Builders of small robots and handling machines need an AC synchronous servo motor for one axis. It runs whole shifts without a fan, in dusty, splashed places, and some gearboxes weep oil along its shaft. It must hold the axis still when the supply fails, and give the shaft's angle within one turn from switch-on. Fitters must be able to change the brake, angle sensor or sockets without pulling out the rotor.

The motor bolts to an IEC 60072 flange seat, FF100: pilot 80 j6, 3 mm high, and four 7 mm holes on a 100 mm circle. M6 screws with 12 mm washers go in from the motor's side. The shaft end is 14 k6 × 30, plain, with an M5 centre hole. The machine's cables end in M23 plugs, six-pole for power and brake, twelve-pole for signals, and approach from different directions.

The maker builds small electric motors. Its casting tools must open in a straight line, without side slides, and its winder's needle is 2 mm wide.

| Target | Value |
|---|---|
| Yearly volume | 5,000 |
| Continuous duty | 3.8 N m at 4,050 rpm |
| Peak torque | 20 N m |
| Speed to withstand | 7,000 rpm |
| Supply | 400 V servo drive; 24 V DC for the brake |
| Holding torque, hot, no supply | at least 5 N m |
| Load at middle of shaft end | 730 N across, 150 N along |
| Calculated bearing life at that load and 4,050 rpm | at least 15,000 h |
| Cogging, peak to peak | at most 0.1 N m |
| Winding in 40 °C air, on a 330 mm square steel plate | at most 145 °C (class F) |
| Protection | IP54 |
| Length behind flange face | at most 280 mm |
| Width; height above shaft axis (sockets facing rear) | at most 100 mm each |
| Mass | at most 8 kg |

**Design reasoning**

**1. What the mounting screws leave for the torque**

The M6 washers need 6 mm round screws that stand 50 mm from the axis, so just behind the flange the round of the body must stay within 44 mm. A 3.5 mm housing wall at a radius of 43.5 then leaves an 80 mm stator.

I make the stack 90 mm long with a 43 mm bore. At 20 N m the shear in the air gap is 20 / (2π × 0.0213² × 0.09) = 78 kPa, and at 3.8 N m it is 15 kPa. A 60 mm stack would save length, but it needs half as much current again and heats each metre of wire 2.25 times as much.

The 14 mm shaft sees 16 × 20,000 / (π × 14³) = 37 MPa in torsion. The side load adds 32 × 730 × 15 / (π × 14³) = 41 MPa in bending at its root. Doubled for the notch there, the two combine to √(82² + 3 × 74²) = 152 MPa; C45 endures about 250 MPa.

**2. Coils that a 2 mm needle can wind**

A distributed winding has coil heads that cross each other and take length. I use twelve slots with one coil on each tooth; the heads stand under 9 mm beyond the stack. Each coil has 46 turns of 0.75 mm wire, and a 2.2 mm lane between neighbours lets the needle through with 0.1 mm on each side; a trial winding must show that the turns keep out of it. PPSU liners insulate the slots. PPSU wedges shut them afterwards and part the phases.

Four coils in series make a phase, and the phases meet in a star. I estimate 1.17 N m/A with hot magnets. Rated duty then takes about 3.5 A with iron and friction losses, and the peak about 20 A with saturation. At 4,050 rpm the motor generates 1.17 / √3 × 424 = 286 V, and about 325 V with cold magnets. The windings' own drop comes on top, so the margin to 400 V is still to be worked out.

**3. A rotor that turns smoothly and holds together**

Eight poles and twelve slots cog 24 times a turn, every 15°. Skewed slots would cancel this but would need twisted liners. Instead the rotor core is four packs, each stepped on by 3.75°. One sheet with four key notches serves all of them. The steps cost about 4% of the torque.

The 32 magnets are glued on and wrapped in 0.3 mm of glass tape. At 7,000 rpm each 6.6 g magnet pulls 0.0066 × 733² × 0.0192 = 68 N. Without the glue's help, the tape sees 8 × 68 / (2π × 0.3 × 22) = 13 MPa. The running gap is 0.5 mm.

**4. Heat out, torque in, through one housing**

A cast housing needs draft: 1° over 90 mm adds 1.6 mm of metal on a side. An extruded 6063 housing keeps an even section, and is shrunk on the stack by 0.1 mm. Aluminium outgrows steel by 11 × 10⁻⁶ × 80 × 100 = 0.09 mm over 100 K, so a hot housing almost lets go. Retaining compound keeps the heat path, and two tabs on every sheet run in grooves to carry the torque.

Four M4 tie screws clamp the housing between the shields. At 3 kN each, friction holds about 4 × 3,000 × 0.15 × 0.043 = 77 N m against the 20 needed. Over 100 K the aluminium adds about 2.5 kN to each, past the 5.1 kN that class 8.8 bears, so the order must still name class 12.9.

**5. Bearings, and which one stays put**

The bearings stand 134 mm apart, and the side load acts 37 mm ahead of the front one. That bearing carries 730 × 171 / 134 = 930 N. A 6304, rated 15.9 kN, lasts (15,900 / 930)³ million turns, or about 20,000 h. A 6204 would fall to about 10,000 h.

The rear 6202 carries 200 N across. Along the shaft it takes 150 N of load and 100 N of preload. If the load always pushes inwards, this gives an equivalent load of about 520 N, at which an ordinary 6202 would last 14,000 h, just short of the target. If it pulls outwards, the preload works against it and the bearing lasts far longer. The 50 N left over then draws the shaft forward through the bearing's play, perhaps 0.1 mm of the brake's 0.3 mm gap; I have yet to calculate what remains. To reach the target either way, the order calls for a 6202 rated at 8.06 kN or more: (8,060 / 520)³ million turns are about 15,300 h. That is only 2% in hand, so the wave washer's force must be measured; a maker who offers the bearing with the snap ring groove and the high-temperature grease is still to be found.

The rear bearing locates the shaft. If the front one did, 134 mm of aluminium and steel growing apart over 100 K would shift the brake by 0.15 mm, half its gap. The front bearing floats against a wave washer.

**6. A brake that can be reached**

A permanent-magnet brake closes without supply. In front of the stack it would need the same 32 mm, but could be changed only with the rotor out. It therefore sits behind the rear bearing, screwed on from the rear. The bought 8 N m unit takes 0.65 A to release, and a shim sets its 0.3 mm gap.

**7. An angle sensor for a hot place**

I expect about 125 °C at the rear bearing seat, which is too hot for the electronics of most optical encoders. A frameless resolver has none, and with one pole pair it is absolute within a turn. Three cleats clamp its stator, which is turned to zero it with only the rear cover off.

**8. Dust, splashes and gearbox oil**

O-rings seal both ends of the stator housing, and flat FKM gaskets seal the rear housing, cover and sockets. Copper rings seal the long screws. A 2.5 mm drain ahead of the front bearing lets weeping oil out. There is no shaft seal, only the bearing's metal shields.

**9. Leads past a turning disc**

The motor's leads must cross the brake's armature. A bent 1 mm stainless guard bridges it, 2.1 mm clear, and ends in a shelf for three receptacles. The shelf reaches through a window in the rear housing, so all four plugs, the resolver's included, are joined under the rear cover. The sockets stand on a pad on top and swivel through 270°. The earth lead has its own screw in the rear shield.

**Making**

- Shields, rear housing, cover: die-cast A380. All draft runs along the shaft, so no tool needs a slide. Bearing seats and registers are turned.
- Stator housing, liners, wedges: extruded profiles cut to length; the housing is then turned.
- Stator and rotor sheets, 180 of each: stamped from 0.5 mm M400-50A with bonding varnish.
- End insulators: moulded PPS-GF40, drafted away from the stack.
- Shaft: turned, milled, seats ground. Balancing rings and resolver spacer: turned.
- Lead guard: laser cut, bent, tumbled. Housing and cover gaskets, nameplate and stock label: die cut. Connection board: four-layer FR4.
- Bought: bearings, brake, resolver, magnets, wire, temperature sensors, sockets, plugs, seals, clips, keys and screws.

**Assembly**

1. Bond the stator stack, fit liners and insulators, wind, push the wedges in. Add sensors and board, varnish, and shrink the housing on.
2. Fit the rear shield with its earth terminal.
3. Build the rotor, balance it, press on both bearings, and stand it in the front shield.
4. Lower the stator over it on a guided press. A centre holds the shaft's tail against the magnets' pull. Fit the tie screws.
5. Fit the rear bearing's snap ring, shims, brake, spacer, resolver rotor and nut, then the guard and leads.
6. Fit the wired sockets to the rear housing, swivelling each elbow clear of its screws, and screw the housing on.
7. Fit the resolver stator, join the plugs, zero, and close the cover.

For a brake change, the rear housing comes off with its sockets. The ties are cut and the guard removed before the brake. The resolver must then be zeroed again.

**Check against the brief**

- Volume, 5,000: the tooling above suits it; not costed.
- Continuous duty: to be tested. I estimate 190 W of losses.
- Winding, 145 °C: to be tested. My estimate is 143 °C, so almost nothing is in hand. If it runs hotter, the stack must grow, for which 26 mm of length are free.
- Peak, 20 N m: shaft and joints carry it, the core's key with 20,000 / (11 × 1.5 × 76) = 16 MPa; the torque at 20 A is to be tested.
- 7,000 rpm: the bandage sees only 13 MPa, where cured glass tape bears hundreds; the whole rotor, with the brake's armature, is to be tested. The motor then generates about 495 V, so the drive must weaken the field. If it trips, its DC link sees 700 V, or 800 V with cold magnets; the buyer must be asked whether it stands that.
- Supply: the brake takes 24 V; the 286 V at rated speed is an estimate, to be tested under load.
- Holding torque: about 6 N m expected hot; to be tested.
- Shaft load: the shaft carries it. Bearing life: met by calculation, with only 2% in hand: about 15,300 h at the rear bearing if the 150 N always pushes inwards, provided that the washer proves to press with no more than 100 N and that a maker is found for the bearing; the front one reaches 20,000 h. Grease life at 125 °C is to be tested.
- Cogging: to be tested; end effects and tolerances leave some.
- IP54: to be tested. The unsealed shaft exit and the open drain are the weak spots: behind both, only the bearing's metal shields keep water and oil out, and they leave a gap. A shaft seal between drain and bearing isn't in the model yet; it must be fitted in before release.
- Length: met, 254 mm to the feedback socket's dust cap.
- Width: met, 90.1 mm. Height above axis: met, 88.3 mm.
- Mass: 6.9 kg estimated, within 8 kg; to be weighed.
- Flange: met as drawn. Another 0.002 mm at the pilot's lower limit would ease the turning but miss j6, so the pilot is turned to −0.007 to +0.012 mm, which may take a slower last cut and more measuring. Turned samples must show whether the lathe keeps these limits. Shaft and M23 interfaces: met.
- Service without pulling the rotor: met.

design.py (build123d, millimetres) builds the pieces and their assembly, and ends with product, the parts list, where each made piece names the folder of its shop programs. Its other words: bodies: what moves as one, the first standing still; joins: how the copies of a body hold; joints: a tree, each at 0 in the pose drawn; after: joints that move first; holds_by: the pair that keeps a setting, or hand, or load; stops: copies that meet at the end of a range; cables: drawn only; order: each copy with the way it comes from, and how far; show: about six seconds of the product at work; stands: false if it is held, hung or bolted down; mounted: what a wall, door or bench holds; bends: pressed aside as the other moves; in_place: wound, tied or threaded where it sits; carries: the load of its use; yearly: how many are made in a year; spec: the ratings, loads, sizes and flows of such a product; drives: what moves each axis; tolerances: datums, sizes and fits that matter, by piece. Part 1 of 3:

FILE: design.py
"""AC synchronous servo motor, 89 mm frame, with resolver and permanent-magnet holding brake.

The motor's own frame has Z along the shaft, counted back from the flange face, and Y up.
"""
import functools
import math

from build123d import *


# Flange: IEC 60072 FF100
FLANGE, FLANGE_T, FLANGE_CORNER_D, FLANGE_CORNER_R = 89, 6, 120, 3
BOLT_CIRCLE, BOLT_HOLE = 100, 7
PILOT_D, PILOT_H = 80, 3
PILOT_BAND = (-0.007, 0.012)  # j6
PILOT_TAP_CIRCLE = 65
AXIS_H = FLANGE / 2

# Joint faces along the axis
FRONT_L, HOUSING_L, SHIELD_L, CASE_L = 47, 83, 17, 78.5
GASKET_T, GASKET_GAP = 1, 0.8  # free and squeezed
HOUSING_Z = FRONT_L
SHIELD_Z = HOUSING_Z + HOUSING_L
CASE_Z = SHIELD_Z + SHIELD_L + GASKET_GAP
COVER_Z = CASE_Z + CASE_L + GASKET_GAP

# Sections: half width, half height, radius at the corners, rib radius, half width of the band at its top and its foot
BODY_SECTION = (43.7, 43.7, 43.5, 5.5, 25, 27.5)  # the corners leave room for M6 mounting screws with their washers
SHIELD_SECTION = (44.15, 44.15, 45.6, 6.5, 28.4, 28.4)
CASE_SECTION = (44, 43.75, 44.6, 6.2, 28.3, 28.3)
SIDE_R, BAND_FOOT, BAND_CORNER_R, ROOT_R = 62, 33, 2, 1.8
RIB_CIRCLE, RIB_ANGLES = 88, (30, 150, 210, 330)
TIE_CIRCLE, TIE_ANGLES = 90.5, (60, 120, 240, 300)
FLUTE_X, FLUTE_R, FLUTE_DEEP = (19.3, 22.2), 0.8, 0.5
STOCK, CAST_R, LEAD_IN = 0.5, 0.8, 0.5  # machining stock and inside corners of castings; chamfer on seats

# Tapped holes: thread, tap drill, pitch
M3, M4, M5 = (3, 2.5, 0.5), (4, 3.3, 0.7), (5, 4.2, 0.8)
M3_CLEAR, M4_CLEAR, M4_HEAD_BORE = 3.4, 4.3, 7.5
DRILL_POINT = 140

# Stator
SHEET_T, SHEETS, PUNCH_R = 0.5, 180, 0.25
STACK_L = SHEET_T * SHEETS
SPIGOT_L = (STACK_L - HOUSING_L) / 2  # the stack reaches this far into each of the housing's spigots
STACK_Z = HOUSING_Z - SPIGOT_L
HOUSING_BORE, HOUSING_EDGE, SHRINK_FIT = 80, 0.3, 0.1
LIP_BORE, LIP_L, LIP_RELIEF = 78.4, 1.5, (80.4, 1.3)  # the stack stops on a lip in the front spigot
STATOR_D, STATOR_BORE = HOUSING_BORE + SHRINK_FIT, 43
SLOTS = 12
SLOT_PITCH = 360 / SLOTS
TOOTH_W, TOOTH_TIP, TOOTH_ROOT, SLOT_MOUTH, SLOT_R = 6.2, 22.4, 35.9, 3.2, 0.5
# Two tabs on every sheet run in grooves under the housing's lower ribs: they clock the stack, and key it over its whole length
TAB_ANGLES, TAB, TAB_GROOVE = RIB_ANGLES[2:], (3.8, 40.7, PUNCH_R), (4.2, 40.85, 0.4)  # width, reach from the axis, corner radius
PEG_CIRCLE, PEGS, PEG_HOLE, PEG_D, PEG_L = 74.8, 3, 2, 1.8, 2.5
# The liner wraps the tooth tips down to the bore. The wedge lies on its lips, shuts the slot, and parts the two phases with its blade.
LINER_T, LINER_PROUD, LINER_PLAY = 0.5, 2.8, 0.1
WEDGE_T, WEDGE_FROM, WEDGE_BLADE, WEDGE_PROUD = 0.5, 3.75, 0.8, 6
INSULATOR_T, INSULATOR_D, WALL_H, SADDLE_W = 4, 77, 10, 6
GUARD_FROM, GUARD_W, GUARD_H = 21.7, 6.1, 7
BOARD_PEG_D = 1.4
# 46 turns lie in five layers and fill 56% of a coil's side with copper; the lane between two coils takes a winding needle of 2
COIL_FROM, COIL_TO, COIL_INSIDE, NEEDLE_LANE, COIL_R = 23.45, 35.3, 7.3, 2.2, 1.2
WIRE_D, COIL_END_AT, COIL_END_APART, COIL_END_PROUD = 0.75, 33, 6.4, 1.2
BOARD_D, BOARD_BORE, BOARD_T, BOARD_NOTCH = 76, 44, 1.6, 1.6
BOARD_Z = STACK_Z + STACK_L + WALL_H
BOARD_BACK = BOARD_Z + BOARD_T
COIL_END_HOLE, PHASE_HOLE, PAD_CIRCLE, PHASE_ANGLES = 1.1, 1.6, 66, (60, 90, 120)
# One sensor is bedded on a coil head of each phase; their leads pass the board in a notch, 6 from any bare pad
SENSOR_FROM, SENSOR_W, SENSOR_T, SENSOR_L, SENSOR_ANGLES = 24.2, 3.5, 2, 9, (-15, 15, 45)
SENSOR_NOTCH_W, SENSOR_NOTCH_AT, SENSOR_NOTCH_ANGLE = 3.2, 23.4, 66

# Seats in both shields for the housing's spigots, with rebates for O-rings 83 x 1
SEAT_D, SEAT_L, SPIGOT_PLAY = 83, 4, 0.12  # the shrunk-in stack widens the spigots by 0.09
O_RING_CORD, REBATE_D, REBATE_L = 1, 85.4, 0.8
FRONT_SEAT, REAR_SEAT = [[(REBATE_D, -1), (REBATE_D, REBATE_L), (SEAT_D, REBATE_L), (SEAT_D, depth)] for depth in (SEAT_L + LIP_L, SEAT_L)]
FRONT_ROOM_D, REAR_ROOM_D = 82, 79.6

# Rotor
POLES, MAGNETS_IN_ROW = 8, 4
CORE_D, CORE_BORE, CORE_PRESS = 35.4, 22, 0.02
# The core is four bonded packs, each with its ring of magnets. Each is stepped on by a quarter of the 15 deg cogging period, which cancels the cogging.
PACKS, PACK_SHEETS = MAGNETS_IN_ROW, SHEETS // MAGNETS_IN_ROW
SKEW = 360 / math.lcm(SLOTS, POLES) / PACKS
PACK_TURNS = [i * (360 / PACKS + SKEW) for i in range(PACKS)]  # each turn brings another of the sheet's four notches over the key
CORE_KEY_W, CORE_KEY_L, CORE_KEY_SUNK, CORE_NOTCH = 4, 80, 2.5, (4.05, CORE_BORE / 2 + 1.8, PUNCH_R)  # DIN 6885 A
CORE_KEY_Z = STACK_Z + STACK_L / 2
MAGNET_T, MAGNET_ARC, MAGNET_GLUE = 3, 40, 0.05
PACK_L, MAGNET_END_PLAY = STACK_L / PACKS, 0.5  # a magnet drops in between the stepped ridges of the neighbouring packs
MAGNET_L = PACK_L - MAGNET_END_PLAY
RIDGE_W, RIDGE_H = 1.4, 0.8
BANDAGE_T = 0.3
MAGNET_OUTSIDE = CORE_D + 2 * MAGNET_T
RING_BORE, RING_T = 21.98, 6
BANDAGE_Z, BANDAGE_L = STACK_Z - RING_T + LEAD_IN, STACK_L + 2 * (RING_T - LEAD_IN)  # it wraps the balancing rings too

# Bearings, ISO 15: bore, outside, width, shoulder of the inner ring
FRONT_BEARING, REAR_BEARING = (20, 52, 15, 28.5), (15, 35, 11, 21.4)  # 6304; 6202 NR
BEARING_PRESS = 0.01  # seats k5
# Shim rings, DIN 988, picked by thickness: one takes up the rear bearing's end play, one sets the brake's gap
BEARING_SHIM, GAP_SHIM = (25, 35, 0.5), (14, 20, 0.2)
# Circlips, DIN 472 and DIN 471: thickness, lug, back, groove diameter, gap, groove width
FRONT_CLIP, SHAFT_CLIP = (2, 6.7, 4.7, 55, 7.6, 2.15), (1.2, 4, 2.6, 19, 3.6, 1.3)
# The rear bearing's snap ring and its groove in the outer ring, ISO 464
SNAP_D, SNAP_T, SNAP_GAP, SNAP_GROOVE_D, SNAP_GROOVE_W, SNAP_LAND = 39.7, 1.12, 3, 33.17, 1.35, 2.06
WAVE_D, WAVE_BORE, WAVE_T, WAVE_H = 51.6, 43.5, 0.6, 2.4  # 4.8 high when free, 100 N
FRONT_CLIP_Z = 10
WAVE_Z = FRONT_CLIP_Z + FRONT_CLIP[0]
FRONT_BEARING_Z = WAVE_Z + WAVE_H

# Front shield
FRONT_DRAFT, FLANGE_DRAFT, BORE_MOUTH = 0.6, 1.5, 1
FRONT_FLOOR, FRONT_HUB_D, FRONT_HUB_END = 2, 62, 31
FRONT_CORE_WAIST = (FRONT_HUB_END - PILOT_H) / 2
WEB_T, WEB_END, WEB_ANGLES, BOSS_D, BOSS_END = 3.2, 24, range(0, 360, 60), 6.6, 8
PILOT_TAP, TIE_TAP = (6, 8), (10.5, 13)  # depth of thread and of drill
DRAIN_D, DRAIN_Z, DRAIN_ANGLE = 2.5, 7.5, 240
SCREW_PORT = 4.8  # for the tie screws in the housing, outside the O-rings
SEALING_RING = (4.2, 7, 1)  # copper, under the heads of tie and housing screws

# Rear shield, from its front face
SHIELD_DRAFT = 1.1
DOME_D, DOME_PLAY, DOME_END, DOME_WEB = 82, 0.03, 28, 23.5
REAR_HUB_D, REAR_HUB_FROM, REAR_HUB_EDGE = 42, 14, 0.3
REAR_BEARING_AT = DOME_END + SNAP_T + SNAP_LAND - REAR_BEARING[2]  # its snap ring lies on the dome, and the brake clamps it there
NOTCH_W, NOTCH_FOOT = 36, 24.5
TIE_SEAT, CASE_TAP = 8, (9.5, 12)
EARTH_AT, EARTH_BOSS_D, EARTH_BOSS_H = (-28, 0), 9, 0.5
TERMINAL_D, TERMINAL_T, TERMINAL_BARREL, TERMINAL_NECK, TERMINAL_L = 8, 0.8, 3.4, 6, 11
LOCK_WASHER = (4.1, 7.6, 0.9)  # DIN 127 B
REAR_BEARING_Z, EARTH_Z = SHIELD_Z + REAR_BEARING_AT, SHIELD_Z + DOME_WEB - EARTH_BOSS_H
REAR_BEARING_END = REAR_BEARING_Z + REAR_BEARING[2]

# Brake
BRAKE_D, BRAKE_L, BRAKE_BORE, POLE_D, POLE_FROM = 66, 22, 27, 64, 12
BRAKE_CIRCLE, BRAKE_ANGLES, LUG_W, LUG_T = 73, (30, 150, 270), 6.2, 3.5
BRAKE_Z = SHIELD_Z + DOME_END
ARMATURE_D, ARMATURE_T, BRAKE_GAP, BRAKE_SPRING_T, HUB_FLANGE_T = 62, 4, 0.3, 0.5, 5.2
RIVET_CIRCLE, RIVET_D, RIVET_HEAD_D, RIVET_HEAD_T, RIVET_PLAY = 48, 4, 7, 2, 0.03
ARMATURE_RIVETS, HUB_RIVETS, BRAKE_SPRING_W = (0, 120, 240), (60, 180, 300), 10
HUB_D, HUB_NOSE_D = 24, 20.5
ARMATURE_Z = BRAKE_Z + BRAKE_L
BRAKE_SPRING_Z = ARMATURE_Z + ARMATURE_T
HUB_Z = REAR_BEARING_END + GAP_SHIM[2]
HUB_END_Z = BRAKE_SPRING_Z + BRAKE_GAP + BRAKE_SPRING_T + HUB_FLANGE_T
KEY_W, KEY_L, KEY_SUNK, KEY_HUB_DEEP, KEY_Z = 5, 12, 3, 2.3, 180  # DIN 6885 A

# Lead guard, from the dome: its deck bridges the turning armature and steps down to a shelf for the plugs. Beside and below it the brake's gap lies open
DECK_W, DECK_T, DECK_BEND_R, DECK_Y, SHELF_Y = 34, 1, 1, 33.1, 22.4
STEP_AT, STEP_ANGLE, SHELF_END = 33, 60, 59
DECK_GAP_W, DECK_GAP_L, DECK_CORNER_R = 22, 8, 1
FOOT_AT, FOOT_R, FOOT_ARC_D = (22, 28.7), 3.1, BRAKE_D + 0.4
FOOT_SCREWS = [(way * FOOT_AT[0], FOOT_AT[1]) for way in (1, -1)]

# Rear housing, from its mouth
CASE_DRAFT, ROOM_DRAFT, CASE_WALL = 0.53, 1, 4
ROOM_D, ROOM_W, ROOM_H, ROOM_R, CHANNEL_W = 79, 51, 83, 3, 7.4
REGISTER_L = DOME_END - SHIELD_L - GASKET_GAP  # its shoulder stops on the rear shield, which sets the gasket's squeeze
REGISTER_EDGE, CASE_SCREW_SEAT, CASE_HEAD_BORE = 0.3, 71, 7.6
PAD_W, PAD_TOP, PAD_FOOT, PAD_FROM, PAD_R, PAD_CHAMFER = 70, 48, 39.5, 20, 3, 2
PAD_EARTH_AT, SOCKET_TAP = (31.2, 29), (6, 7)
ROOF_RIB_W, ROOF_RIB_FOOT = 4.4, 39.7  # ribs under the roof keep the sockets' inner screw holes blind
WELL_D, WELL_FLOOR, WELL_FLOOR_T, WELL_WALL = 58, 67.5, 6, 3.5
SLEEVE_D, SLEEVE_FROM = 42, 57
CLAMP_CIRCLE, CLAMP_ANGLES = 47, (30, 150, 270)
WINDOW_W, WINDOW_FOOT, WINDOW_TOP, WINDOW_R = 39, 22.2, 39, 3  # the guard's shelf comes through it, so that all plugs lie under the rear cover
COVER_D, COVER_T, COVER_CIRCLE, COVER_TAP = 79, 2.5, 69, (6.5, 8.5)
COVER_RIM_H, COVER_RIM_T, COVER_RIM_D = 2.5, 2, 58.2
COVER_GATE_FLAT, COVER_GASKET_BORE = 39.2, 59.5
COVER_EAR_W, COVER_EAR_TOP, COVER_EAR_R = 50, 45, 5
BULGE_W, BULGE_FOOT, BULGE_TOP, BULGE_H, BULGE_WALL, BULGE_DRAFT = 37, 8, 39.5, 6, 2.2, 4  # room for the leads' loops

# Resolver, size 15
RESOLVER_D, RESOLVER_L, RESOLVER_RIM_D, RESOLVER_RIM_T = 36.8, 16, 41, 2
RESOLVER_ROTOR_D, RESOLVER_BORE, RESOLVER_GAP, RESOLVER_SEAT = 20, 9.52, 0.3, 36.83
CLEAT_D, CLEAT_T, CLEAT_HEEL, CLEAT_HEEL_FROM = 9, 2, 0.3, 2.5  # the stator's rim stands proud of the well's floor by the heel
RIM_FLOOR = WELL_FLOOR + CLEAT_HEEL - RESOLVER_RIM_T
RESOLVER_Z = CASE_Z + WELL_FLOOR + CLEAT_HEEL - RESOLVER_L
SPACER_D, SPACER_BORE, SPACER_L, SPACER_EDGE = 17, 9.6, RESOLVER_Z - HUB_END_Z, 0.3

# Shaft: end to IEC 60072, 14 k6 x 30, with a DIN 332 centre hole M5
SHAFT_D, SHAFT_L, SHAFT_TAP, SHAFT_CENTRE_D = 14.01, 30, (12.5, 17), 8
SHAFT_BAND = (-0.009, 0.002)  # k6: 14.001 to 14.012
SHAFT_NOSE, SHAFT_ROOT_R = (1, 2), 0.8
COLLAR_D, NECK_D, HUB_SEAT_D, SLIP_FIT = 28, 20, 14, 0.02
TAIL_THREAD, TAIL_PITCH, TAIL_L, TAIL_RELIEF, TAIL_CENTRE_D = 8, 1, 10.5, (6.6, 2), 3
COLLAR_Z = FRONT_BEARING_Z + FRONT_BEARING[2]
NUT_Z = RESOLVER_Z + RESOLVER_L
TAIL_FROM, SHAFT_END_Z = NUT_Z - TAIL_RELIEF[1], NUT_Z + TAIL_L
KEYWAYS = [(HUB_SEAT_D, KEY_Z, KEY_W, KEY_L, KEY_SUNK), (CORE_BORE, CORE_KEY_Z, CORE_KEY_W, CORE_KEY_L, CORE_KEY_SUNK)]

# Angled M23 sockets: place across and along the motor
POWER_AT, FEEDBACK_AT = (-16.5, 184), (16.5, 211)
BASE_W, BASE_T, BASE_R, BASE_CONE_H, BASE_H, BASE_HOLES, BASE_NECK_D = 28, 4.5, 3, 9, 10.5, 22.6, 26
BASE_HOLE, BASE_HEAD_BORE = 3.2, 6.4
SWIVEL_D, ELBOW_BORE, PASSAGE_D, PASSAGE_DEEP = 19.5, 16.5, 19, 10  # the passage in the pad lets the largest plug through
SOCKET_GASKET_T, SOCKET_GASKET_GAP = 0.5, 0.4  # free and squeezed
ELBOW_H, BARREL_D, HOOD_D, HOOD_FLAT, HOOD_L = 25.7, 23.4, 25, 11.8, 27
SOCKET_THREAD, SOCKET_L, SOCKET_BORE = 23, 40, 20  # M23 x 1
INSERT_AT, INSERT_L, PIN_AT, PIN_L = 20, 10, 16, 23
POWER_PINS = [(5, 60 * i) for i in range(6)]  # radius and angle
SIGNAL_PINS = [(6.2, 40 * i + 10) for i in range(9)] + [(2.3, 120 * i + 90) for i in range(3)]
POWER_PIN_D, SIGNAL_PIN_D = 2, 1
CAP_L, CAP_MOUTH_D, CAP_END_D, CAP_RIM_D, CAP_RIM_T, CAP_NOTCHES = 16, 24.4, 27, 28.4, 2.5, 28

# Keyed, latched plugs: width, height, columns, rows, pitch, lead diameter, side of the key; then their places across the guard's shelf
MOTOR_PLUG, BRAKE_PLUG, SENSOR_PLUG = (17, 5, 4, 1, 4, 2, 1), (6.8, 5, 2, 1, 3, 1.3, 1), (6.8, 5, 2, 1, 3, 1, -1)
RESOLVER_PLUG = (10.2, 7, 3, 2, 3, 1, 1)
PLUG_X = {MOTOR_PLUG: -8.5, BRAKE_PLUG: 3.9, SENSOR_PLUG: 13.6}
RECEPTACLE_L, PLUG_L, PLUG_NOSE, PLUG_WALL, PLUG_PLAY = 15, 8, 6, 0.7, 0.05
LATCH_W, LATCH_T, CATCH_H, CATCH_AT = 2.4, 0.6, 0.5, 2.5
PLUG_Y, PLUG_Z = SHELF_Y + DECK_T + MOTOR_PLUG[1] / 2, BRAKE_Z + SHELF_END  # the middle of the receptacles' mouths
HEADER_Y, HEADER_L, RESOLVER_PLUG_L = 14.5, 7, 4  # the resolver's receptacle stands on its rear face

# Cable ties: one straps leads and guard to the brake, one the receptacles to the shelf
STRAP_W, STRAP_T, STRAP_HEAD = 2.5, 1, (3.7, 4.5, 4.5)
LEAD_STRAP_Z, PLUG_STRAP_AT = 167, 1  # the second from the receptacles' front

# Labels: width, length, and the place of the middle across and along the motor
LABEL_T, LABEL_R = 0.2, 1.5
NAMEPLATE, STOCK_LABEL = (35.5, 71, 0, 92.5), (21.5, 38, 5.5, 26.5)
WARNING_SIDE, WARNING_FOOT, WARNING_Z = 30, -10.5, 183.5


def tan(degrees):
    return math.tan(math.radians(degrees))


def polar(radius, degrees):
    return radius * math.cos(math.radians(degrees)), radius * math.sin(math.radians(degrees))


def on_circle(diameter, angles):
    return [polar(diameter / 2, angle) for angle in angles]


def square(side):
    return [(x * side / 2, y * side / 2) for x, y in ((1, 1), (-1, 1), (-1, -1), (1, -1))]


WARNING_GROW = (WARNING_Z - CASE_Z) * tan(CASE_DRAFT)
DIAGONALS = (45, 135, 225, 315)
TOOTH_ANGLES = [SLOT_PITCH * (i + 0.5) for i in range(SLOTS)]
PEG_ANGLES = TOOTH_ANGLES[::SLOTS // PEGS]
RIB_CENTRES, TIE_CENTRES = on_circle(RIB_CIRCLE, RIB_ANGLES), on_circle(TIE_CIRCLE, TIE_ANGLES)
PHASE_PADS = on_circle(PAD_CIRCLE, PHASE_ANGLES)
SOCKET_SCREWS = [(x + dx, z + dz) for x, z in (POWER_AT, FEEDBACK_AT) for dx, dz in square(BASE_HOLES)]


def half_section(corners):
    """A face to revolve about Z, from corners (diameter, z) or (diameter, z, fillet radius)."""
    with BuildSketch(Plane.XZ) as half:
        Polygon(*[(corner[0] / 2, corner[1]) for corner in corners], align=None)
        for diameter, z, radius in [corner for corner in corners if len(corner) == 3]:
            fillet(half.vertices().sort_by_distance((diameter / 2, z, 0))[0], radius)
    return half.sketch


def ring_section(bore, outside, start, end, edge=0):
    """The half section of a plain ring, with its four edges chamfered if edge is given."""
    if not edge:
        return half_section([(bore, start), (outside, start), (outside, end), (bore, end)])
    return half_section([(bore, start + edge), (bore + 2 * edge, start), (outside - 2 * edge, start), (outside, start + edge),
                         (outside, end - edge), (outside - 2 * edge, end), (bore + 2 * edge, end), (bore, end - edge)])


def drill_point(diameter):
    return diameter / 2 / tan(DRILL_POINT / 2)


def drilled_hole(diameter, depth):
    """What a drill takes away below z = 0."""
    with BuildPart() as hole:
        revolve(half_section([(0, 0), (diameter, 0), (diameter, -depth), (0, -depth - drill_point(diameter))]), Axis.Z)
    return hole.part


@functools.cache
def tapped_hole(thread, thread_depth, drill_depth):
    with BuildPart() as hole:
        add(drilled_hole(thread[1], drill_depth))
        revolve(ring_section(0, thread[0], -thread_depth, 0), Axis.Z)
    return hole.part


def motor_outline(section, grow=0.0, z=0.0):
    """The motor's cross-section at z: a circle with flattened sides, two ribs a side, and a band above and below."""
    side, top, round_r, rib_r, band_top, band_foot = (size + grow for size in section)
    rib_x, rib_y = RIB_CENTRES[0]
    with BuildSketch() as flanks:
        Rectangle(2 * side + 2, 2 * rib_y)
        for way in (1, -1):
            with Locations(Location((way * (side - SIDE_R - grow), 0), 90)):
                Circle(SIDE_R + grow, mode=Mode.INTERSECT)
    with BuildSketch(Plane.XY.offset(z)) as outline:
        Circle(round_r)
        Rectangle(2 * rib_x, 2 * top - 2, mode=Mode.INTERSECT)
        add(flanks.sketch)
        for angle in RIB_ANGLES:
            with Locations(Location(polar(RIB_CIRCLE / 2, angle), angle + 180)):
                Circle(rib_r)
        band = [(band_top, -top), (band_foot, -BAND_FOOT), (band_foot, BAND_FOOT), (band_top, top)]
        Polygon(*band, *[(-x, -y) for x, y in band], align=None)
        fillet([v for v in outline.vertices() if abs(v.Y) < top - 1], ROOT_R - grow)
        fillet([v for v in outline.vertices() if abs(v.Y) > top - 0.01], BAND_CORNER_R + grow)
    return outline.sketch


def drafted_body(section, grow, start, end, angle):
    """The cross-section, larger by grow at z = start, drawn to z = end and leaning in by angle."""
    way = math.copysign(1, end - start)
    with BuildPart() as prism:
        extrude(motor_outline(section, grow, start), amount=abs(end - start), dir=(0, 0, way))
        draft(prism.faces().sort_by(Axis.Z)[1:-1], Plane((0, 0, start), z_dir=(0, 0, way)), angle)
    return prism.part


def flute_centres():
    height = BODY_SECTION[1] + FLUTE_R - FLUTE_DEEP
    return [(sx * x, sy * height) for x in FLUTE_X for sx in (1, -1) for sy in (1, -1)]


def spigot_seat(seat, face, way):
    """The seat for the housing's spigot and the rebate for its O-ring, sunk from the face at z along way."""
    return half_section([(diameter, face + way * depth) for diameter, depth in [(0, -1), *seat, (0, seat[-1][1])]])


def radial_bar(size, angle):
    """A tab, groove or notch at this angle, from well inside the round that it stands on."""
    width, reach, radius = size
    with BuildSketch() as bar:
        with Locations(Location(polar(reach, angle), angle)):
            RectangleRounded(width, width, radius, align=(Align.MAX, Align.CENTER))
    return bar.sketch


def front_shield_room():
    """What the rear core forms: the room for the coil heads round the bearing hub, with webs and bosses left standing in it."""
    end, web_h = FRONT_L + STOCK, WEB_END - FRONT_FLOOR
    with BuildPart() as room:
        revolve(half_section([(0, end), (FRONT_ROOM_D, end), (FRONT_ROOM_D - 1.1, FRONT_FLOOR), (FRONT_HUB_D + 2, FRONT_FLOOR),
                              (FRONT_HUB_D, FRONT_HUB_END), (0, FRONT_HUB_END)]), Axis.Z)
        for angle in WEB_ANGLES:
            with BuildSketch(Plane.YZ.rotated((0, 0, angle)).offset(FRONT_HUB_D / 2 - 1)):
                with Locations((0, FRONT_FLOOR)):
                    Trapezoid(WEB_T + 2 * web_h * tan(2), web_h, 88, align=(Align.CENTER, Align.MIN))
            extrude(amount=(SEAT_D - FRONT_HUB_D) / 2 + 1, mode=Mode.SUBTRACT)
        pocket_edges = room.edges().filter_by_position(Axis.Z, 0, WEB_END - 1)
        fillet([edge for edge in pocket_edges if edge.bounding_box().max.Z < WEB_END + 1 and abs(edge.center().Y) > 0.01], CAST_R)
        with Locations(*[(x, y, FRONT_FLOOR) for x, y in on_circle(PILOT_TAP_CIRCLE, DIAGONALS)]):
            Cone(BOSS_D / 2 + 0.4, BOSS_D / 2, BOSS_END - FRONT_FLOOR, align=(Align.CENTER, Align.CENTER, Align.MIN), mode=Mode.SUBTRACT)
    return room.part


def front_shield_casting():
    """The die parts at the flange face; the core for the bearing seat is drawn to both sides."""
    end, body_l = FRONT_L + STOCK, FRONT_L + STOCK - FLANGE_T
    bore = FRONT_BEARING[1] - STOCK
    with BuildPart() as casting:
        with BuildSketch(Plane.XY.offset(-STOCK)) as flange:
            Rectangle(FLANGE, FLANGE)
            Circle(FLANGE_CORNER_D / 2, mode=Mode.INTERSECT)
            fillet(flange.vertices(), FLANGE_CORNER_R)
        extrude(amount=FLANGE_T + STOCK, taper=FLANGE_DRAFT)
        add(drafted_body(BODY_SECTION, (FRONT_L - FLANGE_T) * tan(FRONT_DRAFT), FLANGE_T, end, FRONT_DRAFT))
        revolve(half_section([(0, -STOCK), (PILOT_D + 3 * STOCK, -STOCK), (PILOT_D + 2 * STOCK, -PILOT_H - STOCK), (0, -PILOT_H - STOCK)]), Axis.Z)
        for x, y in flute_centres():
            lean = Vector(0, math.copysign(tan(FRONT_DRAFT), y), -1)
            with BuildSketch(Plane.XY.offset(end)):
                with Locations((x, y)):
                    Circle(FLUTE_R)
            extrude(amount=body_l * lean.length, dir=lean, mode=Mode.SUBTRACT)
        add(front_shield_room(), mode=Mode.SUBTRACT)
        revolve(half_section([(0, -PILOT_H - STOCK), (bore, -PILOT_H - STOCK), (bore - 1.1, FRONT_CORE_WAIST), (bore, FRONT_HUB_END),
                              (0, FRONT_HUB_END)]), Axis.Z, mode=Mode.SUBTRACT)
    return casting.part


def make_front_shield():
    bore = FRONT_BEARING[1]
    with BuildPart() as shield:
        add(front_shield_casting())
        # Flange face, pilot and bearing seat are turned in one chucking
        revolve(half_section([(0, -PILOT_H), (PILOT_D - 2 * LEAD_IN, -PILOT_H), (PILOT_D, LEAD_IN - PILOT_H), (PILOT_D, 0), (2 * FLANGE, 0),
                              (2 * FLANGE, -2 * PILOT_H), (0, -2 * PILOT_H)]), Axis.Z, mode=Mode.SUBTRACT)
        revolve(half_section([(0, -PILOT_H), (bore + 2 * BORE_MOUTH, -PILOT_H), (bore, BORE_MOUTH - PILOT_H), (bore, FRONT_HUB_END - BORE_MOUTH),
                              (bore + 2 * BORE_MOUTH, FRONT_HUB_END), (0, FRONT_HUB_END)]), Axis.Z, mode=Mode.SUBTRACT)
        revolve(ring_section(0, FRONT_CLIP[3], FRONT_CLIP_Z, FRONT_CLIP_Z + FRONT_CLIP[5]), Axis.Z, mode=Mode.SUBTRACT)
        split(bisect_by=Plane.XY.offset(FRONT_L), keep=Keep.BOTTOM)
        revolve(spigot_seat(FRONT_SEAT, FRONT_L, -1), Axis.Z, mode=Mode.SUBTRACT)
        with PolarLocations(BOLT_CIRCLE / 2, 4, 45):
            Cylinder(BOLT_HOLE / 2, 3 * FLANGE_T, mode=Mode.SUBTRACT)
        with Locations(*[Location((x, y, -PILOT_H), (180, 0, 0)) for x, y in on_circle(PILOT_TAP_CIRCLE, DIAGONALS)]):
            add(tapped_hole(M3, *PILOT_TAP), mode=Mode.SUBTRACT)
        with Locations(*[(x, y, FRONT_L) for x, y in TIE_CENTRES]):
            add(tapped_hole(M4, *TIE_TAP), mode=Mode.SUBTRACT)
        # Leak-oil drain, through one of the webs
        with BuildSketch(Plane.YZ.rotated((0, 0, DRAIN_ANGLE))):
            with Locations((0, DRAIN_Z)):
                Circle(DRAIN_D / 2)
        extrude(amount=FLANGE, mode=Mode.SUBTRACT)
    return shield.part


def housing_bore():
    """The extrusion's hollow, with the grooves for the stack's tabs."""
    with BuildSketch() as hollow:
        Circle(LIP_BORE / 2)
        add([radial_bar(TAB_GROOVE, angle) for angle in TAB_ANGLES])
    return hollow.sketch


def housing_profile():
    with BuildSketch() as profile:
        add(motor_outline(BODY_SECTION))
        with Locations(*flute_centres()):
            Circle(FLUTE_R, mode=Mode.SUBTRACT)
        with Locations(*TIE_CENTRES):
            Circle(SCREW_PORT / 2, mode=Mode.SUBTRACT)
        add(housing_bore(), mode=Mode.SUBTRACT)
    return profile.sketch


def make_stator_housing():
    front, rear, relief_end = -SPIGOT_L - LIP_L, HOUSING_L + SPIGOT_L, LIP_RELIEF[1] - SPIGOT_L
    spigot, edge = SEAT_D - SPIGOT_PLAY, HOUSING_EDGE
    with BuildPart() as housing:
        extrude(housing_profile(), amount=HOUSING_L)
        revolve(half_section([(0, front), (spigot - 2 * edge, front), (spigot, front + edge), (spigot, rear - edge), (spigot - 2 * edge, rear), (0, rear)]), Axis.Z)
        extrude(housing_bore(), amount=STACK_L, both=True, mode=Mode.SUBTRACT)
        revolve(half_section([(0, -SPIGOT_L), (LIP_RELIEF[0], -SPIGOT_L), (LIP_RELIEF[0], relief_end), (HOUSING_BORE, relief_end), (HOUSING_BORE, rear - edge),
                              (HOUSING_BORE + 2 * edge, rear), (0, rear)]), Axis.Z, mode=Mode.SUBTRACT)
    return housing.part


def rear_shield_room():
    """What the front half of the die forms: the room for coil heads and board, round the bearing hub."""
    bore = REAR_BEARING[1] - STOCK
    return half_section([(0, -STOCK), (REAR_ROOM_D, -STOCK), (REAR_ROOM_D - 2.2, DOME_WEB, 1.5), (REAR_HUB_D + 1, DOME_WEB, 0.8),
                         (REAR_HUB_D, REAR_HUB_FROM), (bore, REAR_HUB_FROM), (bore - 1.3, DOME_END + STOCK), (0, DOME_END + STOCK)])


def rear_shield_notch():
    """The way of the leads over the brake."""
    with BuildPart() as notch:
        with BuildSketch(Plane.XY.offset(DOME_END + STOCK)):
            with Locations((0, NOTCH_FOOT)):
                RectangleRounded(NOTCH_W, NOTCH_W, 3, align=(Align.CENTER, Align.MIN))
        extrude(amount=DOME_END - SHIELD_L, dir=(0, 0, -1), taper=3)
    return notch.part


def rear_shield_pins():
    """Leads for the screws' holes, which core out the ribs and the corners."""
    top = SHIELD_L + STOCK
    with BuildPart() as pins:
        for places, diameter, depth in ((TIE_CENTRES, M4_HEAD_BORE - STOCK, SHIELD_L - TIE_SEAT), (RIB_CENTRES, M4[1] - 0.3, CASE_TAP[0] - STOCK)):
            with Locations(*[(x, y, top) for x, y in places]):
                Cone(diameter / 2 - depth * tan(1.5), diameter / 2, depth, align=(Align.CENTER, Align.CENTER, Align.MAX))
    return pins.part


def rear_shield_casting():
    end = DOME_END + STOCK
    with BuildPart() as casting:
        add(drafted_body(SHIELD_SECTION, SHIELD_L * tan(SHIELD_DRAFT), -STOCK, SHIELD_L + STOCK, SHIELD_DRAFT))
        revolve(half_section([(0, SHIELD_L), (DOME_D + 1.4, SHIELD_L), (DOME_D + 0.7, end), (0, end)]), Axis.Z)
        revolve(rear_shield_room(), Axis.Z, mode=Mode.SUBTRACT)
        add(rear_shield_notch(), mode=Mode.SUBTRACT)
        add(rear_shield_pins(), mode=Mode.SUBTRACT)
        with Locations((*EARTH_AT, DOME_WEB)):
            Cone(EARTH_BOSS_D / 2, EARTH_BOSS_D / 2 + 0.3, EARTH_BOSS_H, align=(Align.CENTER, Align.CENTER, Align.MAX))
    return casting.part


def make_rear_shield():
    bore, dome = REAR_BEARING[1], DOME_D - DOME_PLAY
    with BuildPart() as shield:
        add(rear_shield_casting())
        split(bisect_by=Plane.XY, keep=Keep.TOP)
        revolve(spigot_seat(REAR_SEAT, 0, 1), Axis.Z, mode=Mode.SUBTRACT)
        revolve(half_section([(0, DOME_END), (dome - 2 * LEAD_IN, DOME_END), (dome, DOME_END - LEAD_IN), (dome, SHIELD_L), (2 * FLANGE, SHIELD_L),
                              (2 * FLANGE, 2 * DOME_END), (0, 2 * DOME_END)]), Axis.Z, mode=Mode.SUBTRACT)
        revolve(half_section([(0, REAR_HUB_FROM), (bore + 2 * BORE_MOUTH, REAR_HUB_FROM), (bore, REAR_HUB_FROM + BORE_MOUTH), (bore, DOME_END - REAR_HUB_EDGE),
                              (bore + 2 * REAR_HUB_EDGE, DOME_END), (0, DOME_END)]), Axis.Z, mode=Mode.SUBTRACT)
        with Locations(*[(x, y, SHIELD_L) for x, y in TIE_CENTRES]):
            CounterBoreHole(M4_CLEAR / 2, M4_HEAD_BORE / 2, SHIELD_L - TIE_SEAT)
        with Locations(*[(x, y, SHIELD_L) for x, y in RIB_CENTRES]):
            add(tapped_hole(M4, *CASE_TAP), mode=Mode.SUBTRACT)
        with Locations(*[(x, y, DOME_END) for x, y in on_circle(BRAKE_CIRCLE, BRAKE_ANGLES) + FOOT_SCREWS]):
            Hole(M3[0] / 2, DOME_END - DOME_WEB + 1)
        with Locations((*EARTH_AT, DOME_END)):
            Hole(M4[0] / 2, DOME_END - DOME_WEB + EARTH_BOSS_H)
    return shield.part


def upright_panel(width, foot, top, radius, z=0.0):
    """A rounded rectangle over the axis, from y = foot to y = top."""
    with BuildSketch(Plane.XY.offset(z)) as panel:
        with Locations((0, foot)):
            RectangleRounded(width, top - foot, radius, align=(Align.CENTER, Align.MIN))
    return panel.sketch


def rear_housing_room():
    """What the core forms: the room for brake and leads, with a channel in each rib for its screw, and the window for the plugs."""
    depth, floor, bore = CASE_L - CASE_WALL, WELL_FLOOR - WELL_FLOOR_T, RESOLVER_SEAT - STOCK
    outside = WELL_D + 2 * WELL_WALL
    with BuildPart() as room:
        with BuildSketch(Plane.XY.offset(-STOCK)):
            Circle(ROOM_D / 2)
            RectangleRounded(ROOM_W, ROOM_H, ROOM_R)
        extrude(amount=depth + STOCK, taper=ROOM_DRAFT)
        fillet(room.faces().sort_by(Axis.Z)[-1].edges(), CAST_R)
        for angle in RIB_ANGLES:
            with BuildSketch(Plane.XY.offset(-STOCK)):
                with Locations(polar(RIB_CIRCLE / 2 - CHANNEL_W / 2, angle)):
                    SlotCenterToCenter(CHANNEL_W, CHANNEL_W, rotation=angle)
            extrude(amount=CASE_SCREW_SEAT - CASE_WALL + STOCK, taper=ROOM_DRAFT)
        revolve(half_section([(0, CASE_L), (ROOM_D, CASE_L), (ROOM_D, depth), (outside + 0.8, depth, CAST_R), (outside, floor, 1.5),
                              (SLEEVE_D + 0.6, floor, CAST_R), (SLEEVE_D, SLEEVE_FROM), (bore, SLEEVE_FROM), (bore - 0.9, RIM_FLOOR), (0, RIM_FLOOR)]),
                Axis.Z, mode=Mode.SUBTRACT)
        for angle in DIAGONALS:
            with BuildSketch(Plane.XY.offset(depth)):
                with Locations(polar(COVER_CIRCLE / 2 + 1, angle)):
                    Rectangle(10, BOSS_D + 0.8, rotation=angle)
            extrude(amount=7, dir=(0, 0, -1), taper=3, mode=Mode.SUBTRACT)
        grow = (CASE_L - SLEEVE_FROM) * tan(ROOM_DRAFT)
        extrude(upright_panel(WINDOW_W + 2 * grow, WINDOW_FOOT - grow, WINDOW_TOP + grow, WINDOW_R + grow, SLEEVE_FROM), amount=CASE_L - SLEEVE_FROM, taper=ROOM_DRAFT)
        for x, z in (POWER_AT, FEEDBACK_AT):
            length = CASE_Z + depth - (z - BASE_W / 2)
            grow = length * tan(CASE_DRAFT)
            with BuildSketch(Plane.XY.offset(depth)):
                with Locations((x - math.copysign(BASE_HOLES / 2, x), ROOF_RIB_FOOT - grow)):
                    RectangleRounded(ROOF_RIB_W + 2 * grow, 2 * ROOF_RIB_W, 1.5, align=(Align.CENTER, Align.MIN))
            extrude(amount=length, dir=(0, 0, -1), taper=CASE_DRAFT, mode=Mode.SUBTRACT)
    return room.part


def rear_housing_recesses():
    """What the rear half of the die forms: the resolver's well with the seat for its rim, and pockets for the screw heads."""
    rim_seat = RESOLVER_RIM_D + 0.4
    with BuildPart() as recesses:
        revolve(half_section([(0, CASE_L), (WELL_D + 0.9, CASE_L), (WELL_D, WELL_FLOOR, 0.8), (rim_seat + 0.3, WELL_FLOOR), (rim_seat, RIM_FLOOR),
                              (0, RIM_FLOOR)]), Axis.Z)
        with Locations(*[(x, y, CASE_L) for x, y in RIB_CENTRES]):
            Cone(CASE_HEAD_BORE / 2, CASE_HEAD_BORE / 2 + 0.45, CASE_L - CASE_SCREW_SEAT, align=(Align.CENTER, Align.CENTER, Align.MAX))
    return recesses.part


def rear_housing_casting():
    """The die parts at the rear face, so that the pad needs no slide."""
    pad_grow = (CASE_L - PAD_FROM) * tan(CASE_DRAFT)
    with BuildPart() as casting:
        add(drafted_body(CASE_SECTION, CASE_L * tan(CASE_DRAFT), CASE_L, -STOCK, CASE_DRAFT))
        with BuildPart() as pad:
            with BuildSketch(Plane.XY.offset(CASE_L)):
                with Locations((0, PAD_FOOT - pad_grow / 2)):
                    Rectangle(PAD_W + pad_grow, PAD_TOP + 0.25 - PAD_FOOT + 1.5 * pad_grow, align=(Align.CENTER, Align.MIN))
            extrude(amount=CASE_L - PAD_FROM, dir=(0, 0, -1), taper=CASE_DRAFT)
            fillet(pad.faces().sort_by(Axis.Z)[0].edges().filter_by(Axis.Y), PAD_R)
            chamfer(pad.faces().sort_by(Axis.Y)[-1].edges().sort_by(Axis.Z)[:-1], PAD_CHAMFER)
        add(rear_housing_room(), mode=Mode.SUBTRACT)
        add(rear_housing_recesses(), mode=Mode.SUBTRACT)
    return casting.part


def make_rear_housing():
    top = Plane((0, PAD_TOP, 0), x_dir=(1, 0, 0), z_dir=(0, 1, 0))
    with BuildPart() as case:
        add(rear_housing_casting())
        split(bisect_by=Plane.XY, keep=Keep.TOP)
        split(bisect_by=top, keep=Keep.BOTTOM)
        revolve(half_section([(0, 0), (DOME_D + 2 * REGISTER_EDGE, 0), (DOME_D, REGISTER_EDGE), (DOME_D, REGISTER_L), (0, REGISTER_L)]),
                Axis.Z, mode=Mode.SUBTRACT)
        revolve(ring_section(0, RESOLVER_SEAT, SLEEVE_FROM, WELL_FLOOR), Axis.Z, mode=Mode.SUBTRACT)
        with Locations(*[(x, y, CASE_SCREW_SEAT) for x, y in RIB_CENTRES]):
            Hole(M4_CLEAR / 2, CASE_WALL)
        with Locations(*[(x, y, WELL_FLOOR) for x, y in on_circle(CLAMP_CIRCLE, CLAMP_ANGLES)]):
            Hole(M3[0] / 2, WELL_FLOOR_T)
        with Locations(*[(x, y, CASE_L) for x, y in on_circle(COVER_CIRCLE, DIAGONALS)]):
            add(tapped_hole(M3, *COVER_TAP), mode=Mode.SUBTRACT)
        with Locations(top):
            with Locations(*[(x, CASE_Z - z) for x, z in (POWER_AT, FEEDBACK_AT)]):
                add(drilled_hole(PASSAGE_D, PASSAGE_DEEP), mode=Mode.SUBTRACT)
            with Locations(*[(x, CASE_Z - z) for x, z in SOCKET_SCREWS]):
                add(tapped_hole(M3, *SOCKET_TAP), mode=Mode.SUBTRACT)
            with Locations((PAD_EARTH_AT[0], -PAD_EARTH_AT[1])):
                Hole(M4[0] / 2, PAD_TOP - PAD_FOOT + 1)
    return case.part


def cover_outline():
    """A disc, with an ear over the plugs' window."""
    with BuildSketch() as outline:
        Circle(COVER_D / 2)
        add(upright_panel(COVER_EAR_W, 0, COVER_EAR_TOP, COVER_EAR_R))
        fillet([v for v in outline.vertices() if abs(v.X) > COVER_EAR_W / 2 - 0.01 and 0 < v.Y < COVER_EAR_TOP - COVER_EAR_R - 1], COVER_EAR_R)
    return outline.sketch


def cover_bulge(wall=0.0):
    """The room under the bulge, or with a wall its outside."""
    with BuildPart() as bulge:
        extrude(upright_panel(BULGE_W + 2 * wall, BULGE_FOOT - wall, BULGE_TOP + wall, WINDOW_R + wall), amount=BULGE_H + wall, taper=BULGE_DRAFT)
        fillet(bulge.faces().sort_by(Axis.Z)[-1].edges(), CAST_R + wall)
    return bulge.part


def make_rear_cover():
    rim_bore = COVER_RIM_D - 2 * COVER_RIM_T
    with BuildPart() as rim:
        revolve(half_section([(rim_bore - 0.4, 0), (rim_bore, -COVER_RIM_H), (COVER_RIM_D - 0.6, -COVER_RIM_H), (COVER_RIM_D, 0)]), Axis.Z)
        with BuildSketch(Plane.XZ):
            Trapezoid(WINDOW_W + 2, COVER_RIM_H, 80, align=(Align.CENTER, Align.MAX))
        extrude(amount=-COVER_D, mode=Mode.SUBTRACT)
    with BuildPart() as cover:
        extrude(cover_outline(), amount=COVER_T, taper=BULGE_DRAFT)
        fillet(cover.faces().sort_by(Axis.Z)[-1].edges(), 1.2)
        add(cover_bulge(BULGE_WALL))
        fillet(cover.faces().filter_by(Plane.XY).sort_by(Axis.Z)[1].inner_wires()[0].edges(), CAST_R)
        add(cover_bulge(), mode=Mode.SUBTRACT)
        add(rim.part)
        split(bisect_by=Plane.XZ.offset(COVER_GATE_FLAT), keep=Keep.BOTTOM)
        with Locations(*on_circle(COVER_CIRCLE, DIAGONALS)):
            Cone(M3_CLEAR / 2, M3_CLEAR / 2 + 0.2, COVER_T, align=(Align.CENTER, Align.CENTER, Align.MIN), mode=Mode.SUBTRACT)
    return cover.part


def housing_gasket_outline():
    with BuildSketch() as flat:
        add(motor_outline(CASE_SECTION, 0.2))
        Circle(DOME_D / 2 + 0.1, mode=Mode.SUBTRACT)
        for angle in RIB_ANGLES:
            with Locations(polar(RIB_CIRCLE / 2 - M4_CLEAR / 2, angle)):
                SlotCenterToCenter(M4_CLEAR, M4_CLEAR, rotation=angle, mode=Mode.SUBTRACT)
    return flat.sketch


def make_housing_gasket():
    with BuildPart() as gasket:
        extrude(housing_gasket_outline(), amount=GASKET_T)
    return gasket.part


def cover_gasket_opening():
    with BuildSketch() as opening:
        Circle(COVER_GASKET_BORE / 2)
        add(upright_panel(WINDOW_W, 0, BULGE_TOP, WINDOW_R))
    return opening.sketch


def make_cover_gasket():
    with BuildPart() as gasket:
        with BuildSketch():
            add(cover_outline())
            add(cover_gasket_opening(), mode=Mode.SUBTRACT)
            with Locations(*on_circle(COVER_CIRCLE, DIAGONALS)):
                Circle(M3_CLEAR / 2, mode=Mode.SUBTRACT)
        extrude(amount=GASKET_T)
    return gasket.part


def from_tooth(along, across):
    """A point of the slot on +X, given along and across the tooth on its -Y side."""
    (ax, ay), (cx, cy) = polar(along, -SLOT_PITCH / 2), polar(across, 90 - SLOT_PITCH / 2)
    return ax + cx, ay + cy


def slot_half_width(along, gap):
    """From a tooth's middle to a line that keeps gap / 2 from the middle of the slot."""
    return along * tan(SLOT_PITCH / 2) - gap / 2 / math.cos(math.radians(SLOT_PITCH / 2))


def slot_corners(start, inset=0.0):
    """One side of a slot, from its mouth at x = start to the middle of its floor."""
    tip, flank, floor, mouth = TOOTH_TIP + inset, TOOTH_W / 2 + inset, TOOTH_ROOT - inset, SLOT_MOUTH - 2 * inset
    return [(start, -mouth / 2), from_tooth(tip, slot_half_width(tip, mouth)), from_tooth(tip, flank), from_tooth(floor, flank),
            from_tooth(floor, slot_half_width(floor, 0))]


def mirrored(corners):
    return corners + [(x, -y) for x, y in corners[-2::-1]]


def stator_slot():
    with BuildSketch() as slot:
        Polygon(*mirrored(slot_corners(STATOR_BORE / 2 - 2)), align=None)
        fillet([v for v in slot.vertices() if v.X > TOOTH_ROOT - 1], SLOT_R)
        fillet([v for v in slot.vertices() if STATOR_BORE / 2 < v.X < TOOTH_TIP + 2], PUNCH_R)
    return slot.sketch


def stator_outline():
    with BuildSketch() as outline:
        Circle(STATOR_D / 2)
        add([radial_bar(TAB, angle) for angle in TAB_ANGLES])
        fillet([v for v in outline.vertices() if v.Y < -1 and math.hypot(v.X, v.Y) < STATOR_D / 2 + 0.01], PUNCH_R)
    return outline.sketch


def make_stator_sheet():
    with BuildPart() as sheet:
        with BuildSketch():
            add(stator_outline())
            Circle(STATOR_BORE / 2, mode=Mode.SUBTRACT)
            with PolarLocations(0, SLOTS):
                add(stator_slot(), mode=Mode.SUBTRACT)
            with Locations(*on_circle(PEG_CIRCLE, PEG_ANGLES)):
                Circle(PEG_HOLE / 2, mode=Mode.SUBTRACT)
        extrude(amount=SHEET_T)
    return sheet.part


def folded(corners, thickness, radius, plane=Plane.XY):
    """The section of a strip whose middle runs through the corners, bent at each to this inside radius."""
    with BuildSketch(plane) as section:
        with BuildLine():
            FilletPolyline(*corners, radius=radius + thickness / 2)
        trace(line_width=thickness)
    return section.sketch


def liner_profile():
    return folded(mirrored(slot_corners(STATOR_BORE / 2 + LINER_PLAY, LINER_T / 2)), LINER_T, PUNCH_R)


def make_slot_liner():
    with BuildPart() as liner:
        extrude(liner_profile(), amount=STACK_L + 2 * LINER_PROUD, dir=(0, 0, 1))
    return liner.part


def wedge_profile():
    foot, top = TOOTH_TIP + LINER_T, TOOTH_TIP + LINER_T + WEDGE_T
    tip = slot_corners(0, LINER_T + LINER_PLAY)[-1][0] - WEDGE_BLADE / 2 * tan(SLOT_PITCH / 2)
    with BuildSketch() as profile:
        Polygon(*mirrored([(tip, -WEDGE_BLADE / 2), from_tooth(top, slot_half_width(top, WEDGE_BLADE)), from_tooth(top, WEDGE_FROM),
                           from_tooth(foot, WEDGE_FROM), from_tooth(foot, slot_half_width(foot, 0))]), align=None)
        fillet(profile.vertices(), 0.4 * WEDGE_T)
    return profile.sketch


def make_slot_wedge():
    with BuildPart() as wedge:
        extrude(wedge_profile(), amount=STACK_L + 2 * WEDGE_PROUD, dir=(0, 0, 1))
    return wedge.part


def make_end_insulator():
    floor, guard_t = TOOTH_ROOT + LINER_PLAY, COIL_FROM - GUARD_FROM  # the liners' ends reach up beside the saddles
    with BuildPart() as insulator:
        Cone(INSULATOR_D / 2, INSULATOR_D / 2 - WALL_H * tan(1), WALL_H, align=(Align.CENTER, Align.CENTER, Align.MIN))
        with BuildSketch(Plane.XY.offset(WALL_H)):
            RegularPolygon(floor + WALL_H * tan(0.7), SLOTS, major_radius=False)
        extrude(amount=WALL_H, dir=(0, 0, -1), taper=0.7, mode=Mode.SUBTRACT)
        for angle in TOOTH_ANGLES:
            with BuildSketch(Plane.YZ.rotated((0, 0, angle)).offset(COIL_FROM - guard_t / 2)) as saddle:
                Rectangle(SADDLE_W, INSULATOR_T, align=(Align.CENTER, Align.MIN))
                fillet(saddle.vertices().group_by(Axis.Y)[-1], COIL_R)
            extrude(amount=floor - COIL_FROM + guard_t)
        with BuildSketch():
            with PolarLocations(GUARD_FROM + guard_t / 2, SLOTS, TOOTH_ANGLES[0]):
                Rectangle(guard_t, GUARD_W)
        extrude(amount=GUARD_H, taper=0.7)
        with Locations(*on_circle(PEG_CIRCLE, PEG_ANGLES)):
            Cone(PEG_D / 2 - 0.1, PEG_D / 2, PEG_L, align=(Align.CENTER, Align.CENTER, Align.MAX))
            with Locations((0, 0, WALL_H)):
                Cone(BOARD_PEG_D / 2, BOARD_PEG_D / 2 - 0.1, BOARD_T, align=(Align.CENTER, Align.CENTER, Align.MIN))
    return insulator.part

def coil_build(along):
    return slot_half_width(along, NEEDLE_LANE) - COIL_INSIDE / 2


def coil_outside(start, end, grow=0.0):
    """What the outermost turns enclose between two places along the tooth on +X."""
    with BuildPart() as outside:
        for along in (start, end):
            build = coil_build(along) + grow
            with BuildSketch(Plane.YZ.offset(along)):
                RectangleRounded(COIL_INSIDE + 2 * build, STACK_L + 2 * (INSULATOR_T + build), COIL_R + build)
        loft(ruled=True)
    return outside.part


def make_coil():  # its turns round the tooth on +X, as one varnished bundle with its two ends
    inside_l = STACK_L + 2 * INSULATOR_T
    with BuildPart() as coil:
        add(coil_outside(COIL_FROM, COIL_TO))
        with BuildSketch(Plane.YZ):
            RectangleRounded(COIL_INSIDE, inside_l, COIL_R)
        extrude(amount=TOOTH_ROOT, mode=Mode.SUBTRACT)
        with BuildSketch(Plane.XY.offset(inside_l / 2 + 1)):
            with Locations((COIL_END_AT, COIL_END_APART / 2), (COIL_END_AT, -COIL_END_APART / 2)):
                Circle(WIRE_D / 2)
        extrude(amount=WALL_H - INSULATOR_T - 1 + BOARD_T + COIL_END_PROUD)
    return coil.part


def coil_ends(angle):
    """Where the start and the finish of the coil at this angle reach the board."""
    x, y = polar(COIL_END_AT, angle)
    return [(x + dx, y + dy) for dx, dy in on_circle(COIL_END_APART, (angle - 90, angle + 90))]


def board_outline():
    with BuildSketch() as flat:
        Circle(BOARD_D / 2)
        for angle in PEG_ANGLES:
            with Locations(polar(PEG_CIRCLE / 2 + BOARD_NOTCH / 2, angle)):
                SlotCenterToCenter(BOARD_NOTCH, BOARD_NOTCH, rotation=angle, mode=Mode.SUBTRACT)
        with Locations(polar(SENSOR_NOTCH_AT - SENSOR_NOTCH_W / 2, SENSOR_NOTCH_ANGLE)):
            SlotCenterToCenter(SENSOR_NOTCH_W, SENSOR_NOTCH_W, rotation=SENSOR_NOTCH_ANGLE, mode=Mode.SUBTRACT)
        Circle(BOARD_BORE / 2, mode=Mode.SUBTRACT)
    return flat.sketch


def make_connection_board():
    with BuildPart() as board:
        extrude(board_outline(), amount=BOARD_T)
        with Locations(*[end for angle in TOOTH_ANGLES for end in coil_ends(angle)]):
            Hole(COIL_END_HOLE / 2)
        with Locations(*PHASE_PADS):
            Hole(PHASE_HOLE / 2)
    return board.part


def make_sensor():  # an element in two sleeves, pressed onto the rear head of the coil on +X
    with BuildPart() as sensor:
        add(coil_outside(SENSOR_FROM, SENSOR_FROM + SENSOR_W, SENSOR_T))
        add(coil_outside(COIL_FROM, COIL_TO), mode=Mode.SUBTRACT)
        Box(STATOR_D, SENSOR_L, STACK_L, align=(Align.CENTER, Align.CENTER, Align.MIN), mode=Mode.INTERSECT)
    return sensor.part


def shaft_front_outline():
    """The shaft's diameters from the drive end to the core's seat."""
    seat, nose = FRONT_BEARING[0] + BEARING_PRESS, -SHAFT_L
    return [(SHAFT_D - 2 * SHAFT_NOSE[0], nose), (SHAFT_D, nose + SHAFT_NOSE[1]), (SHAFT_D, 0, SHAFT_ROOT_R), (seat - 2 * LEAD_IN, 0), (seat, LEAD_IN),
            (seat, COLLAR_Z), (COLLAR_D - 2 * LEAD_IN, COLLAR_Z), (COLLAR_D, COLLAR_Z + LEAD_IN), (COLLAR_D, STACK_Z - RING_T)]


def shaft_rear_outline():
    """The shaft's diameters from the tail to the collar."""
    steps = [(TAIL_THREAD, SHAFT_END_Z, 0.7), (RESOLVER_BORE - SLIP_FIT, TAIL_FROM, 0.3), (HUB_SEAT_D - SLIP_FIT, HUB_END_Z - 1, LEAD_IN),
             (REAR_BEARING[0] + BEARING_PRESS, REAR_BEARING_END - 0.5, None), (NECK_D, REAR_BEARING_Z, 0.3),
             (CORE_BORE + CORE_PRESS, STACK_Z + STACK_L + RING_T + 1.5, LEAD_IN)]
    ends = [z for _, z, _ in steps[1:]] + [STACK_Z - RING_T]
    outline = []
    for (diameter, z, edge), end in zip(steps, ends):  # a step without an edge is all lead-in
        outline += [(diameter - 2 * edge, z)] if edge else []
        outline += [(diameter, z - (edge or 1)), (diameter, end)]
    return outline


def make_shaft():
    centre_l, tail_centre_l = SHAFT_CENTRE_D / 2 / tan(30), TAIL_CENTRE_D / 2 / tan(30)
    with BuildPart() as shaft:
        revolve(half_section([(0, centre_l - SHAFT_L), (SHAFT_CENTRE_D, -SHAFT_L), *shaft_front_outline(), *shaft_rear_outline()[::-1],
                              (TAIL_CENTRE_D, SHAFT_END_Z), (0, SHAFT_END_Z - tail_centre_l)]), Axis.Z)
        revolve(ring_section(SHAFT_CLIP[3], COLLAR_D, FRONT_BEARING_Z - SHAFT_CLIP[5], FRONT_BEARING_Z), Axis.Z, mode=Mode.SUBTRACT)
        revolve(ring_section(TAIL_RELIEF[0], TAIL_THREAD, TAIL_FROM, TAIL_FROM + TAIL_RELIEF[1]), Axis.Z, mode=Mode.SUBTRACT)
        with Locations(Location((0, 0, -SHAFT_L), (180, 0, 0))):
            add(tapped_hole(M5, *SHAFT_TAP), mode=Mode.SUBTRACT)
        for seat, z, width, length, sunk in KEYWAYS:
            with BuildSketch(Plane((0, seat / 2 - sunk, z), x_dir=(0, 0, 1), z_dir=(0, 1, 0))):
                SlotOverall(length, width)
            extrude(amount=sunk + 1, mode=Mode.SUBTRACT)
    return shaft.part


def rotor_outline():
    """A disc with a ridge between each two rows of magnets."""
    with BuildSketch() as outline:
        Circle(CORE_D / 2)
        with PolarLocations(CORE_D / 2, POLES, 180 / POLES):
            RectangleRounded(2 * RIDGE_H, RIDGE_W, PUNCH_R)
    return outline.sketch


def rotor_notches():
    return [radial_bar(CORE_NOTCH, 90 - turn) for turn in PACK_TURNS]


def make_rotor_sheet():
    with BuildPart() as sheet:
        with BuildSketch():
            add(rotor_outline())
            Circle(CORE_BORE / 2, mode=Mode.SUBTRACT)
            add(rotor_notches(), mode=Mode.SUBTRACT)
        extrude(amount=SHEET_T)
    return sheet.part


def make_balancing_ring():
    with BuildPart() as ring:
        revolve(ring_section(RING_BORE, MAGNET_OUTSIDE, 0, RING_T, LEAD_IN), Axis.Z)
    return ring.part


def make_magnet():
    with BuildPart() as magnet:
        with BuildSketch():
            Circle(MAGNET_OUTSIDE / 2)
            Circle(CORE_D / 2 + MAGNET_GLUE / 2, mode=Mode.SUBTRACT)
            Polygon((0, 0), polar(CORE_D, -MAGNET_ARC / 2), polar(CORE_D, MAGNET_ARC / 2), align=None, mode=Mode.INTERSECT)
        extrude(amount=MAGNET_L)
    return magnet.part


def make_bandage():
    with BuildPart() as bandage:
        revolve(ring_section(MAGNET_OUTSIDE, MAGNET_OUTSIDE + 2 * BANDAGE_T, 0, BANDAGE_L), Axis.Z)
    return bandage.part


def make_resolver_spacer():
    with BuildPart() as spacer:
        revolve(ring_section(SPACER_BORE, SPACER_D, 0, SPACER_L, SPACER_EDGE), Axis.Z)
    return spacer.part


def guard_corners():
    """The middle of the guard's sheet as (y, z), from the top of its feet to the end of the shelf."""
    deck, shelf = DECK_Y + DECK_T / 2, SHELF_Y + DECK_T / 2
    return [(FOOT_AT[1], DECK_T / 2), (deck, DECK_T / 2), (deck, STEP_AT), (shelf, STEP_AT + (deck - shelf) / tan(STEP_ANGLE)), (shelf, SHELF_END)]
